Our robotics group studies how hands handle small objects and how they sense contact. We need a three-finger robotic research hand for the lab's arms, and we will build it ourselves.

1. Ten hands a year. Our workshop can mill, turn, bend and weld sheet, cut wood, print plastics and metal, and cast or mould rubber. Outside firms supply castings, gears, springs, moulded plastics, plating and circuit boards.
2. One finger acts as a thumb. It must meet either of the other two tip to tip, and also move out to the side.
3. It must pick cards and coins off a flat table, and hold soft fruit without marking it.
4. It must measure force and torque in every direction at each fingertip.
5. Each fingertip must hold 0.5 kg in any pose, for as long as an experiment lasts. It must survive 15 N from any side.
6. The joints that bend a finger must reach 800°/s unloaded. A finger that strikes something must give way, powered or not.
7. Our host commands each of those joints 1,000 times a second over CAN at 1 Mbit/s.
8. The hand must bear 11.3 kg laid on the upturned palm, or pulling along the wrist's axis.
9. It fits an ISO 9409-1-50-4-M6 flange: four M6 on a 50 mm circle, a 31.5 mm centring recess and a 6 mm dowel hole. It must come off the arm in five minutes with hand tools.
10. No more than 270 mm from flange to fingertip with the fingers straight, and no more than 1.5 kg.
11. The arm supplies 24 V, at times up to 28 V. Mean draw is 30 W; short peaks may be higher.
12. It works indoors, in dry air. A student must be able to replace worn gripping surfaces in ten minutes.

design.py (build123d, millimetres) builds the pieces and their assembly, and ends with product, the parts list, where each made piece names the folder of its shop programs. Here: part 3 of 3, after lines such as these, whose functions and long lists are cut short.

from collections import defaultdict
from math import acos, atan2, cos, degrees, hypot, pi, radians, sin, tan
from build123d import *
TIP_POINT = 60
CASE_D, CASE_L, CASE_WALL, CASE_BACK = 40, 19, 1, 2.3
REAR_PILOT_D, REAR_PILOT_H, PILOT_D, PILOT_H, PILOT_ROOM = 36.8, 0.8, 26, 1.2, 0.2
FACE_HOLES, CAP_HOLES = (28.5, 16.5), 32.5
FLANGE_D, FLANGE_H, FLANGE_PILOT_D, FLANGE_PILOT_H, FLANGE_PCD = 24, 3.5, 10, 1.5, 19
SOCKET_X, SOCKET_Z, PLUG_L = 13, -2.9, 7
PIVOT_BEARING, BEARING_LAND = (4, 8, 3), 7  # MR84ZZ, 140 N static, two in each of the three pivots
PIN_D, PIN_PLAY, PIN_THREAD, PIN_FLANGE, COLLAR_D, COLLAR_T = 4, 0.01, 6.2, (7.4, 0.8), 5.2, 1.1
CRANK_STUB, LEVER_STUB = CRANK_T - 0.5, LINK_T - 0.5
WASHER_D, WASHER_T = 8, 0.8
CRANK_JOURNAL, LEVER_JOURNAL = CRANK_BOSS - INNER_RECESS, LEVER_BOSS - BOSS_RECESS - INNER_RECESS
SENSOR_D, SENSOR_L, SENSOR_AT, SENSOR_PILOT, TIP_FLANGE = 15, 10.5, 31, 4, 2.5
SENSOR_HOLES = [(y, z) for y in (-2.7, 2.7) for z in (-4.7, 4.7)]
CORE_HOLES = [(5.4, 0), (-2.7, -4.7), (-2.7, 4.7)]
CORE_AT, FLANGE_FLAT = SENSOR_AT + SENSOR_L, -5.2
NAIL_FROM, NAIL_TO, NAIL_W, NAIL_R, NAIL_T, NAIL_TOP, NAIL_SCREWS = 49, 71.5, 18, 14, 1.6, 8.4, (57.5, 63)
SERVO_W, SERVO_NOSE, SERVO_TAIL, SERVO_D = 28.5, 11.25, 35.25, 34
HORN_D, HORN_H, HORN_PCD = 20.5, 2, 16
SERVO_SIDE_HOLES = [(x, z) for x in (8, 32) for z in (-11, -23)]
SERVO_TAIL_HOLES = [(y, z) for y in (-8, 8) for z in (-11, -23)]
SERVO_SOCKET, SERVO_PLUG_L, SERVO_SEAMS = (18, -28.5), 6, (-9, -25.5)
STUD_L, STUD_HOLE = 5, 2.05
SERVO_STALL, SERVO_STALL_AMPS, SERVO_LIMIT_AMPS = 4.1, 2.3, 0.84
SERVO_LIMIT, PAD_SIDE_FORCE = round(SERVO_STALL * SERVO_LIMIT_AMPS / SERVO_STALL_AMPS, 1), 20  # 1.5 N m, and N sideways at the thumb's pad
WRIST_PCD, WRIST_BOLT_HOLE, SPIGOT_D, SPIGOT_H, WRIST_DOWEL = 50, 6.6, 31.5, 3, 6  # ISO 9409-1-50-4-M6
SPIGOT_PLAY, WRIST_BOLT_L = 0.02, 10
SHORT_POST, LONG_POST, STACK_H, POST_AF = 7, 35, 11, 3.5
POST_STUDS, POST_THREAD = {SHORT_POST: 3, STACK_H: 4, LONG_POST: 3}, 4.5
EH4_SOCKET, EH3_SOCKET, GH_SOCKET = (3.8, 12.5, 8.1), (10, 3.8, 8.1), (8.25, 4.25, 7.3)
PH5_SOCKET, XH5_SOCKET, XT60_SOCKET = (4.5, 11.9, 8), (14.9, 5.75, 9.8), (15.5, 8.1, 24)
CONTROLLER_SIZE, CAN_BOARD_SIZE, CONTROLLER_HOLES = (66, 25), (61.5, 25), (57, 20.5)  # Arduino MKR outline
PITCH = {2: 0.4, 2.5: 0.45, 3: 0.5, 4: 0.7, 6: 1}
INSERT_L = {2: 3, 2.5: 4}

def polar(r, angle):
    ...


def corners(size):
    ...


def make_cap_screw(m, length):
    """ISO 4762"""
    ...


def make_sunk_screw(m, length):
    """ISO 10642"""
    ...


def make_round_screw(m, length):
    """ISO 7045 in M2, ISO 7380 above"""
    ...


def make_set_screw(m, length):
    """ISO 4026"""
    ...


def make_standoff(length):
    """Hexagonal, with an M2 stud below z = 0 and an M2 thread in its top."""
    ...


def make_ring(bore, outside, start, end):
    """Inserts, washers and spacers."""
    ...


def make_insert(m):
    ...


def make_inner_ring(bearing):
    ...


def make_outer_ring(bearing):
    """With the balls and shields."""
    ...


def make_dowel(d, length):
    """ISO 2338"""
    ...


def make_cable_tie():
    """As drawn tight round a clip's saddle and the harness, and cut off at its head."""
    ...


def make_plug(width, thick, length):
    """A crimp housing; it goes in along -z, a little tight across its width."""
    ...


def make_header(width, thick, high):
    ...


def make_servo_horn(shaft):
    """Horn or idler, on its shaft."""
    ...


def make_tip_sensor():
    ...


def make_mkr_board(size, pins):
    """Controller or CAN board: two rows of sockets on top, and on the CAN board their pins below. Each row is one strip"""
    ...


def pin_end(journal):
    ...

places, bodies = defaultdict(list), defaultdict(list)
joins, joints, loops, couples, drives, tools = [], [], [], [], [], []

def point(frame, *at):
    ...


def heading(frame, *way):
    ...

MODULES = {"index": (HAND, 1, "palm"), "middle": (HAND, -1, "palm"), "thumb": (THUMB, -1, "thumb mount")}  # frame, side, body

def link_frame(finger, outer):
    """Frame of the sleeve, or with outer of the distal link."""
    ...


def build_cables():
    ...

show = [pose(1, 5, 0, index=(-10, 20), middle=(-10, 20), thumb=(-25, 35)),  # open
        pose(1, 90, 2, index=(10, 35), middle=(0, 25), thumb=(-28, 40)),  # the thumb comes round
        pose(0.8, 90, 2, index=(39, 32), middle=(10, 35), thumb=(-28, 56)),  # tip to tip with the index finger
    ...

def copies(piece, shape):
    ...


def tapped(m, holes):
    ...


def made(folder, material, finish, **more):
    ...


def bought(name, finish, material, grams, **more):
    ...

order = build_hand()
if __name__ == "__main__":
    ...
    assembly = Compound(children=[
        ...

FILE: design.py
        *copies("Servo horn", make_servo_horn(7)),  # Servo horn
        *copies("Servo idler", make_servo_horn(4)),  # Servo idler
        *copies("Tip sensor", make_tip_sensor()),  # Tip sensor
        *copies("Servo controller", make_mkr_board(CONTROLLER_SIZE, False)),  # Servo controller
        *copies("CAN board", make_mkr_board(CAN_BOARD_SIZE, True)),  # CAN board
        *copies("Drive plug", make_plug(8.8, 3, PLUG_L)),  # Drive plug
        *copies("Servo plug", make_plug(9.6, 3.8, SERVO_PLUG_L)),  # Servo plug
        *copies("Drive socket", make_header(*EH4_SOCKET)),  # Drive socket
        *copies("Servo socket", make_header(*EH3_SOCKET)),  # Servo socket
        *copies("Sensor socket", make_header(*GH_SOCKET)),  # Sensor socket
        *copies("Controller socket", make_header(*PH5_SOCKET)),  # Controller socket
        *copies("Host socket", make_header(*XH5_SOCKET)),  # Host socket
        *copies("Power socket", make_header(*XT60_SOCKET)),  # Power socket
        *copies("Pivot bearing inner ring", make_inner_ring(PIVOT_BEARING)),  # Pivot bearing inner ring

        *copies("Pivot bearing outer ring", make_outer_ring(PIVOT_BEARING)),  # Pivot bearing outer ring
        *copies("Pivot washer", make_ring(2.7, WASHER_D, 0, WASHER_T)),  # Pivot washer
        *copies("Cable tie", make_cable_tie()),  # Cable tie
        *copies("Dowel 2x6", make_dowel(2, 6)),  # Dowel 2x6
        *copies("Short standoff", make_standoff(SHORT_POST)),  # Short standoff
        *copies("Stack standoff", make_standoff(STACK_H)),  # Stack standoff
        *copies("Long standoff", make_standoff(LONG_POST)),  # Long standoff
        *copies("Insert M2", make_insert(2)),  # Insert M2
        *copies("Insert M2.5", make_insert(2.5)),  # Insert M2.5
        *copies("Screw M2x5 cap", make_cap_screw(2, 5)),  # Screw M2x5 cap
        *copies("Screw M2x6 cap", make_cap_screw(2, 6)),  # Screw M2x6 cap
        *copies("Screw M2x16 cap", make_cap_screw(2, 16)),  # Screw M2x16 cap
        *copies("Screw M2.5x5 cap", make_cap_screw(2.5, 5)),  # Screw M2.5x5 cap
        *copies("Screw M2x4 pan", make_round_screw(2, 4)),  # Screw M2x4 pan
        *copies("Screw M2x5 pan", make_round_screw(2, 5)),  # Screw M2x5 pan
        *copies("Screw M2.5x5 button", make_round_screw(2.5, 5)),  # Screw M2.5x5 button
        *copies("Screw M2.5x6 button", make_round_screw(2.5, 6)),  # Screw M2.5x6 button
        *copies("Wrist bolt", make_round_screw(6, WRIST_BOLT_L)),  # Wrist bolt
        *copies("Frame screw", make_round_screw(4, 12)),  # Frame screw
        *copies("Horn stud", make_set_screw(2, STUD_L)),  # Horn stud
        *copies("Screw M2x4 countersunk", make_sunk_screw(2, 4)),  # Screw M2x4 countersunk
        *copies("Screw M2.5x8 countersunk", make_sunk_screw(2.5, 8)),  # Screw M2.5x8 countersunk
        *copies("Screw M3x8 countersunk", make_sunk_screw(3, 8)),  # Screw M3x8 countersunk
    ])

    WHITE, ORANGE, TEAL = "#ece6e2 plastic", "#d9501c plastic", "#0a8c98 plastic"
    ACTUATOR = "quasi-direct-drive actuator 24 V 1.4 A 0.43 N m, 40 mm, 8:1 planetary gearbox, CAN driver and encoder"  # 97 g
    SERVO = f"smart servo XM430-W350 12 V {SERVO_STALL_AMPS} A with encoder, current limit set to {SERVO_LIMIT_AMPS} A"  # 82 g
    FLANGE_FACE = CASE_L + FLANGE_H
    horn_threads = tapped(2, [((*polar(HORN_PCD / 2, a), HORN_H), (*polar(HORN_PCD / 2, a), 0)) for a in range(0, 360, 45)])
    pin_threads = lambda journal, stub: tapped(2.5, [((0, 0, -stub), (0, 0, PIN_THREAD - stub)), ((0, 0, pin_end(journal)), (0, 0, pin_end(journal) - PIN_THREAD))])
    standoff = lambda length, grams: bought(f"hex standoff M2 x {length}, male and female", "brass", "brass", grams, threads=[
        *tapped(2, [((0, 0, length), (0, 0, length - POST_THREAD))]), {"male": True, "d": 2, "pitch": PITCH[2], "from": [0, 0, 0], "to": [0, 0, -POST_STUDS[length]]}])
    product = {
        "name": "PLATO three-finger robotic research hand",
        "yearly": 10,
        "pieces": {
            **{name: made(name.lower().replace(" ", "_"), "PA12", WHITE) for name in (
                "Index mount", "Middle mount", "Thumb mount", "Thumb bracket", "Cable holder", "Right cap", "Left cap",
                "Proximal link", "Crank", "Coupler", "Distal link", "Tip core", "Nail")},
            "Front sleeve": made("front_sleeve", "PA12", ORANGE),
            "Back sleeve": made("back_sleeve", "PA12", ORANGE),
            "Palm backing": made("palm_backing", "PETG", TEAL),
            "Palm pad": made("palm_pad", "silicone", "#0a8c98 rubber"),
            "Pulp": made("pulp", "silicone", "#c4c2c6 rubber"),  # Shore 10A
            "Palm frame": made("palm_frame", "aluminium 6061-T6", "aluminium"),
            "Wrist plate": made("wrist_plate", "aluminium 6061-T6", "aluminium"),
            "Crank pin": made("crank_pin", "stainless steel 303", "stainless steel", threads=pin_threads(CRANK_JOURNAL, CRANK_STUB)),
            "Lever pin": made("lever_pin", "stainless steel 303", "stainless steel", threads=pin_threads(LEVER_JOURNAL, LEVER_STUB)),
            "Joint pin": made("joint_pin", "stainless steel 303", "stainless steel"),
            **{f"{name} spacer": made(f"{name.lower()}_spacer", "stainless steel 303", "stainless steel") for name in ("Crank", "Lever")},
            "Distribution board": made("distribution_board", "FR4", "green plastic"),
            "Actuator case": bought(ACTUATOR, "black paint", "aluminium", 16, threads=tapped(2, [((0, s * CAP_HOLES / 2, -REAR_PILOT_H), (0, s * CAP_HOLES / 2, CASE_BACK)) for s in (-1, 1)])),
            "Stator core": bought(ACTUATOR, "steel", "steel", 10),
            "Stator winding": bought(ACTUATOR, "copper", "copper", 7),
            "Rotor": bought(ACTUATOR, "steel", "steel", 20),
            "Ring gear": bought(ACTUATOR, "aluminium", "steel", 17, threads=tapped(2.5, [((x, y, CASE_L), (x, y, CASE_L - 6)) for x, y in corners(FACE_HOLES)])),
            "Planet gear": bought(ACTUATOR, "brass", "brass", 2),
            "Output flange": bought(ACTUATOR, "steel", "steel", 11, threads=tapped(3, [((*polar(FLANGE_PCD / 2, a), FLANGE_FACE), (*polar(FLANGE_PCD / 2, a), CASE_L)) for a in (60, 180, 300)])),
            "Driver board": bought(ACTUATOR, "green plastic", "FR4", 4),
            "Rotor bearing inner ring": bought(ACTUATOR, "steel", "steel", 0.2),
            "Rotor bearing outer ring": bought(ACTUATOR, "steel", "steel", 0.5),
            "Output bearing inner ring": bought(ACTUATOR, "steel", "steel", 1.3),
            "Output bearing outer ring": bought(ACTUATOR, "steel", "steel", 3),
            "Servo case": bought(SERVO, "black paint", "aluminium", 78, threads=tapped(2.5, [
                *[((x, s * SERVO_W / 2, z), (x, s * (SERVO_W / 2 - 4), z)) for x, z in SERVO_SIDE_HOLES for s in (-1, 1)],
                *[((SERVO_TAIL, y, z), (SERVO_TAIL - 4, y, z)) for y, z in SERVO_TAIL_HOLES]])),
            "Servo horn": bought(SERVO, "aluminium", "aluminium", 4, threads=horn_threads),
            "Servo idler": bought(SERVO, "aluminium", "aluminium", 3, threads=horn_threads),
            "Tip sensor": bought("six-axis force-torque sensor 15 x 10.5, 5 V, CAN", "aluminium", "aluminium", 3.2, threads=tapped(2, [
                *[((SENSOR_AT, y, z), (SENSOR_AT + 4.3, y, z)) for y, z in SENSOR_HOLES], *[((CORE_AT, y, z), (CORE_AT - 4.3, y, z)) for y, z in CORE_HOLES]])),
            "Servo controller": bought("servo controller board OpenRB-150, 12 V", "blue plastic", "FR4", 11),
            "CAN board": bought("MKR CAN shield board, 12 V in", "blue plastic", "FR4", 12),
            "Drive plug": bought("plug of the actuator's own lead, 4 poles, 3 A", "white plastic", "PA6", 0.2),
            "Servo plug": bought("JST EH plug, 3 poles, 3 A", "white plastic", "PA6", 0.2),
            "Drive socket": bought("JST EH connector, socket and plug, 4 poles, 3 A", "white plastic", "PA6", 0.5),
            "Servo socket": bought("JST EH connector, socket and plug, 3 poles, 3 A", "white plastic", "PA6", 0.4),
            "Sensor socket": bought("JST GH connector, socket and plug, 4 poles, 1 A", "white plastic", "PA6", 0.3),
            "Controller socket": bought("JST PH connector, socket and plug, 5 poles, 2 A", "white plastic", "PA6", 0.5),
            "Host socket": bought("JST XH connector, socket and plug, 5 poles, 3 A", "white plastic", "PA6", 0.8),
            "Power socket": bought("XT60 power connector, socket and plug, 30 A", "yellow plastic", "PA6", 6.5),
            "Pivot bearing inner ring": bought("ball bearing MR84ZZ 4x8x3", "steel", "steel", 0.2),
            "Pivot bearing outer ring": bought("ball bearing MR84ZZ 4x8x3", "steel", "steel", 0.4),
            "Pivot washer": bought("washer DIN 9021 M2.5, 2.7 x 8 x 0.8", "blackened steel", "steel", 0.3),
            "Cable tie": bought("cable tie 100 x 2.5", "black plastic", "PA6", 0.1, flexible=True),
            "Short standoff": standoff(SHORT_POST, 0.6),
            "Stack standoff": standoff(STACK_H, 1),
            "Long standoff": standoff(LONG_POST, 3.1),
            "Dowel 2x6": {"bought": "ISO2338 2x6"},
            **{f"Insert M{m}": {"bought": f"INSERT M{m}x{length}"} for m, length in INSERT_L.items()},
            **{f"Screw {size} cap": {"bought": f"ISO4762 {size}", "finish": "blackened steel"} for size in ("M2x5", "M2x6", "M2x16")},
            **{f"Screw {size} button": {"bought": f"ISO7380 {size}", "finish": "stainless steel"} for size in ("M2.5x5", "M2.5x6")},
            **{f"Screw {size} countersunk": {"bought": f"ISO10642 {size}", "finish": "stainless steel"} for size in ("M2x4", "M2.5x8")},
            "Screw M3x8 countersunk": {"bought": "ISO10642 M3x8", "finish": "blackened steel"},
            "Screw M2.5x5 cap": {"bought": "ISO4762 M2.5x5", "finish": "stainless steel"},
            **{f"Screw {size} pan": {"bought": f"ISO7045 {size}"} for size in ("M2x4", "M2x5")},
            "Horn stud": {"bought": f"ISO4026 M2x{STUD_L}", "finish": "blackened steel"},
            "Frame screw": {"bought": "ISO7380 M4x12", "finish": "blackened steel"},
            "Wrist bolt": {"bought": "ISO7380 M6x10", "finish": "stainless steel", "hosted": True},
        },
        "bodies": bodies, "joins": joins, "joints": joints, "loops": loops, "couples": couples, "drives": drives, "tools": tools,
        # 24 V, 19 A at peak: from the arm's supply, through its stop button and the holder's clip, to the XT60 inlet (30 A) and a 20 A blade fuse.
        #   The rated 30 W is the mean draw in use; the supply must give 460 W for seconds, when all eight drives are at peak (6 x 2.7 A, and 2.7 A for the converters).
        #   A red lead (24 V, CAN high and low) and a black return, 3 A behind a 3.5 A fuse each, reach the driver and encoder under each of the six caps.
        #   The supply may give up to 28 V. A comparator switches a 27 ohm, 35 W brake resistor on at 29.9 V and off at 29.1 V: it takes 33 W, and the six drives feed back 21 W at most.
        #   Its own 0.2 A resettable fuse cuts it out if it stays on. A surge diode conducts from 31.1 V and clamps at 45 V, and both converters bear 60 V. There are no brakes and no fans.
        # 12 V, 5 A: converter on the distribution board. Each servo has three wires of its own (12 V, ground, data), for 2.3 A behind a 3 A fuse; its current limit is set to 0.84 A.
        #   Five wires reach the controller and its CAN board: 12 V at 0.15 A, ground, the servos' data, and the second CAN bus.
        # 5 V, 0.5 A: switching converter on the 24 V rail, for the brake's comparator and a flat white lead (5 V at 0.05 A, ground, CAN) to each tip sensor.
        # Both CAN buses, with three drives on each, leave for the host at the socket below the inlet, in the arm's cable.
        "cables": build_cables(),
        # Every screw that goes into metal, the pivots' first of all, is fitted with medium thread-locker.
        "order": order, "show": show,
        "stands": False, "mounted": ["Wrist plate-1"], "part_of": "robot arm",
        # The 11.3 kg payload is borne by the structure, not held by the fingers' drives: lying on the upturned palm, or along the wrist's axis.
        "carries": [{"on": ["Palm pad-1"], "newtons": 111, "way": [0, 1, 0]}, {"on": ["Palm frame-1"], "newtons": 111}],
        "spec": {"grams": 1400, "volts": 24, "watts": 30, "mates": [["Wrist plate-1", f"PCD {WRIST_PCD}"]],
                 "loads": [*[{"on": f"Nail-{k}", "newtons": 15, "way": heading(tip, 0, 1, 0), "at": point(tip, TIP_POINT, NAIL_TOP - NAIL_T, 0)}
                             for k, tip in enumerate((link_frame(finger, 1) for finger in MODULES), 1)],
                           {"joint": "thumb roll", "newton_metres": SERVO_LIMIT}]},
    }
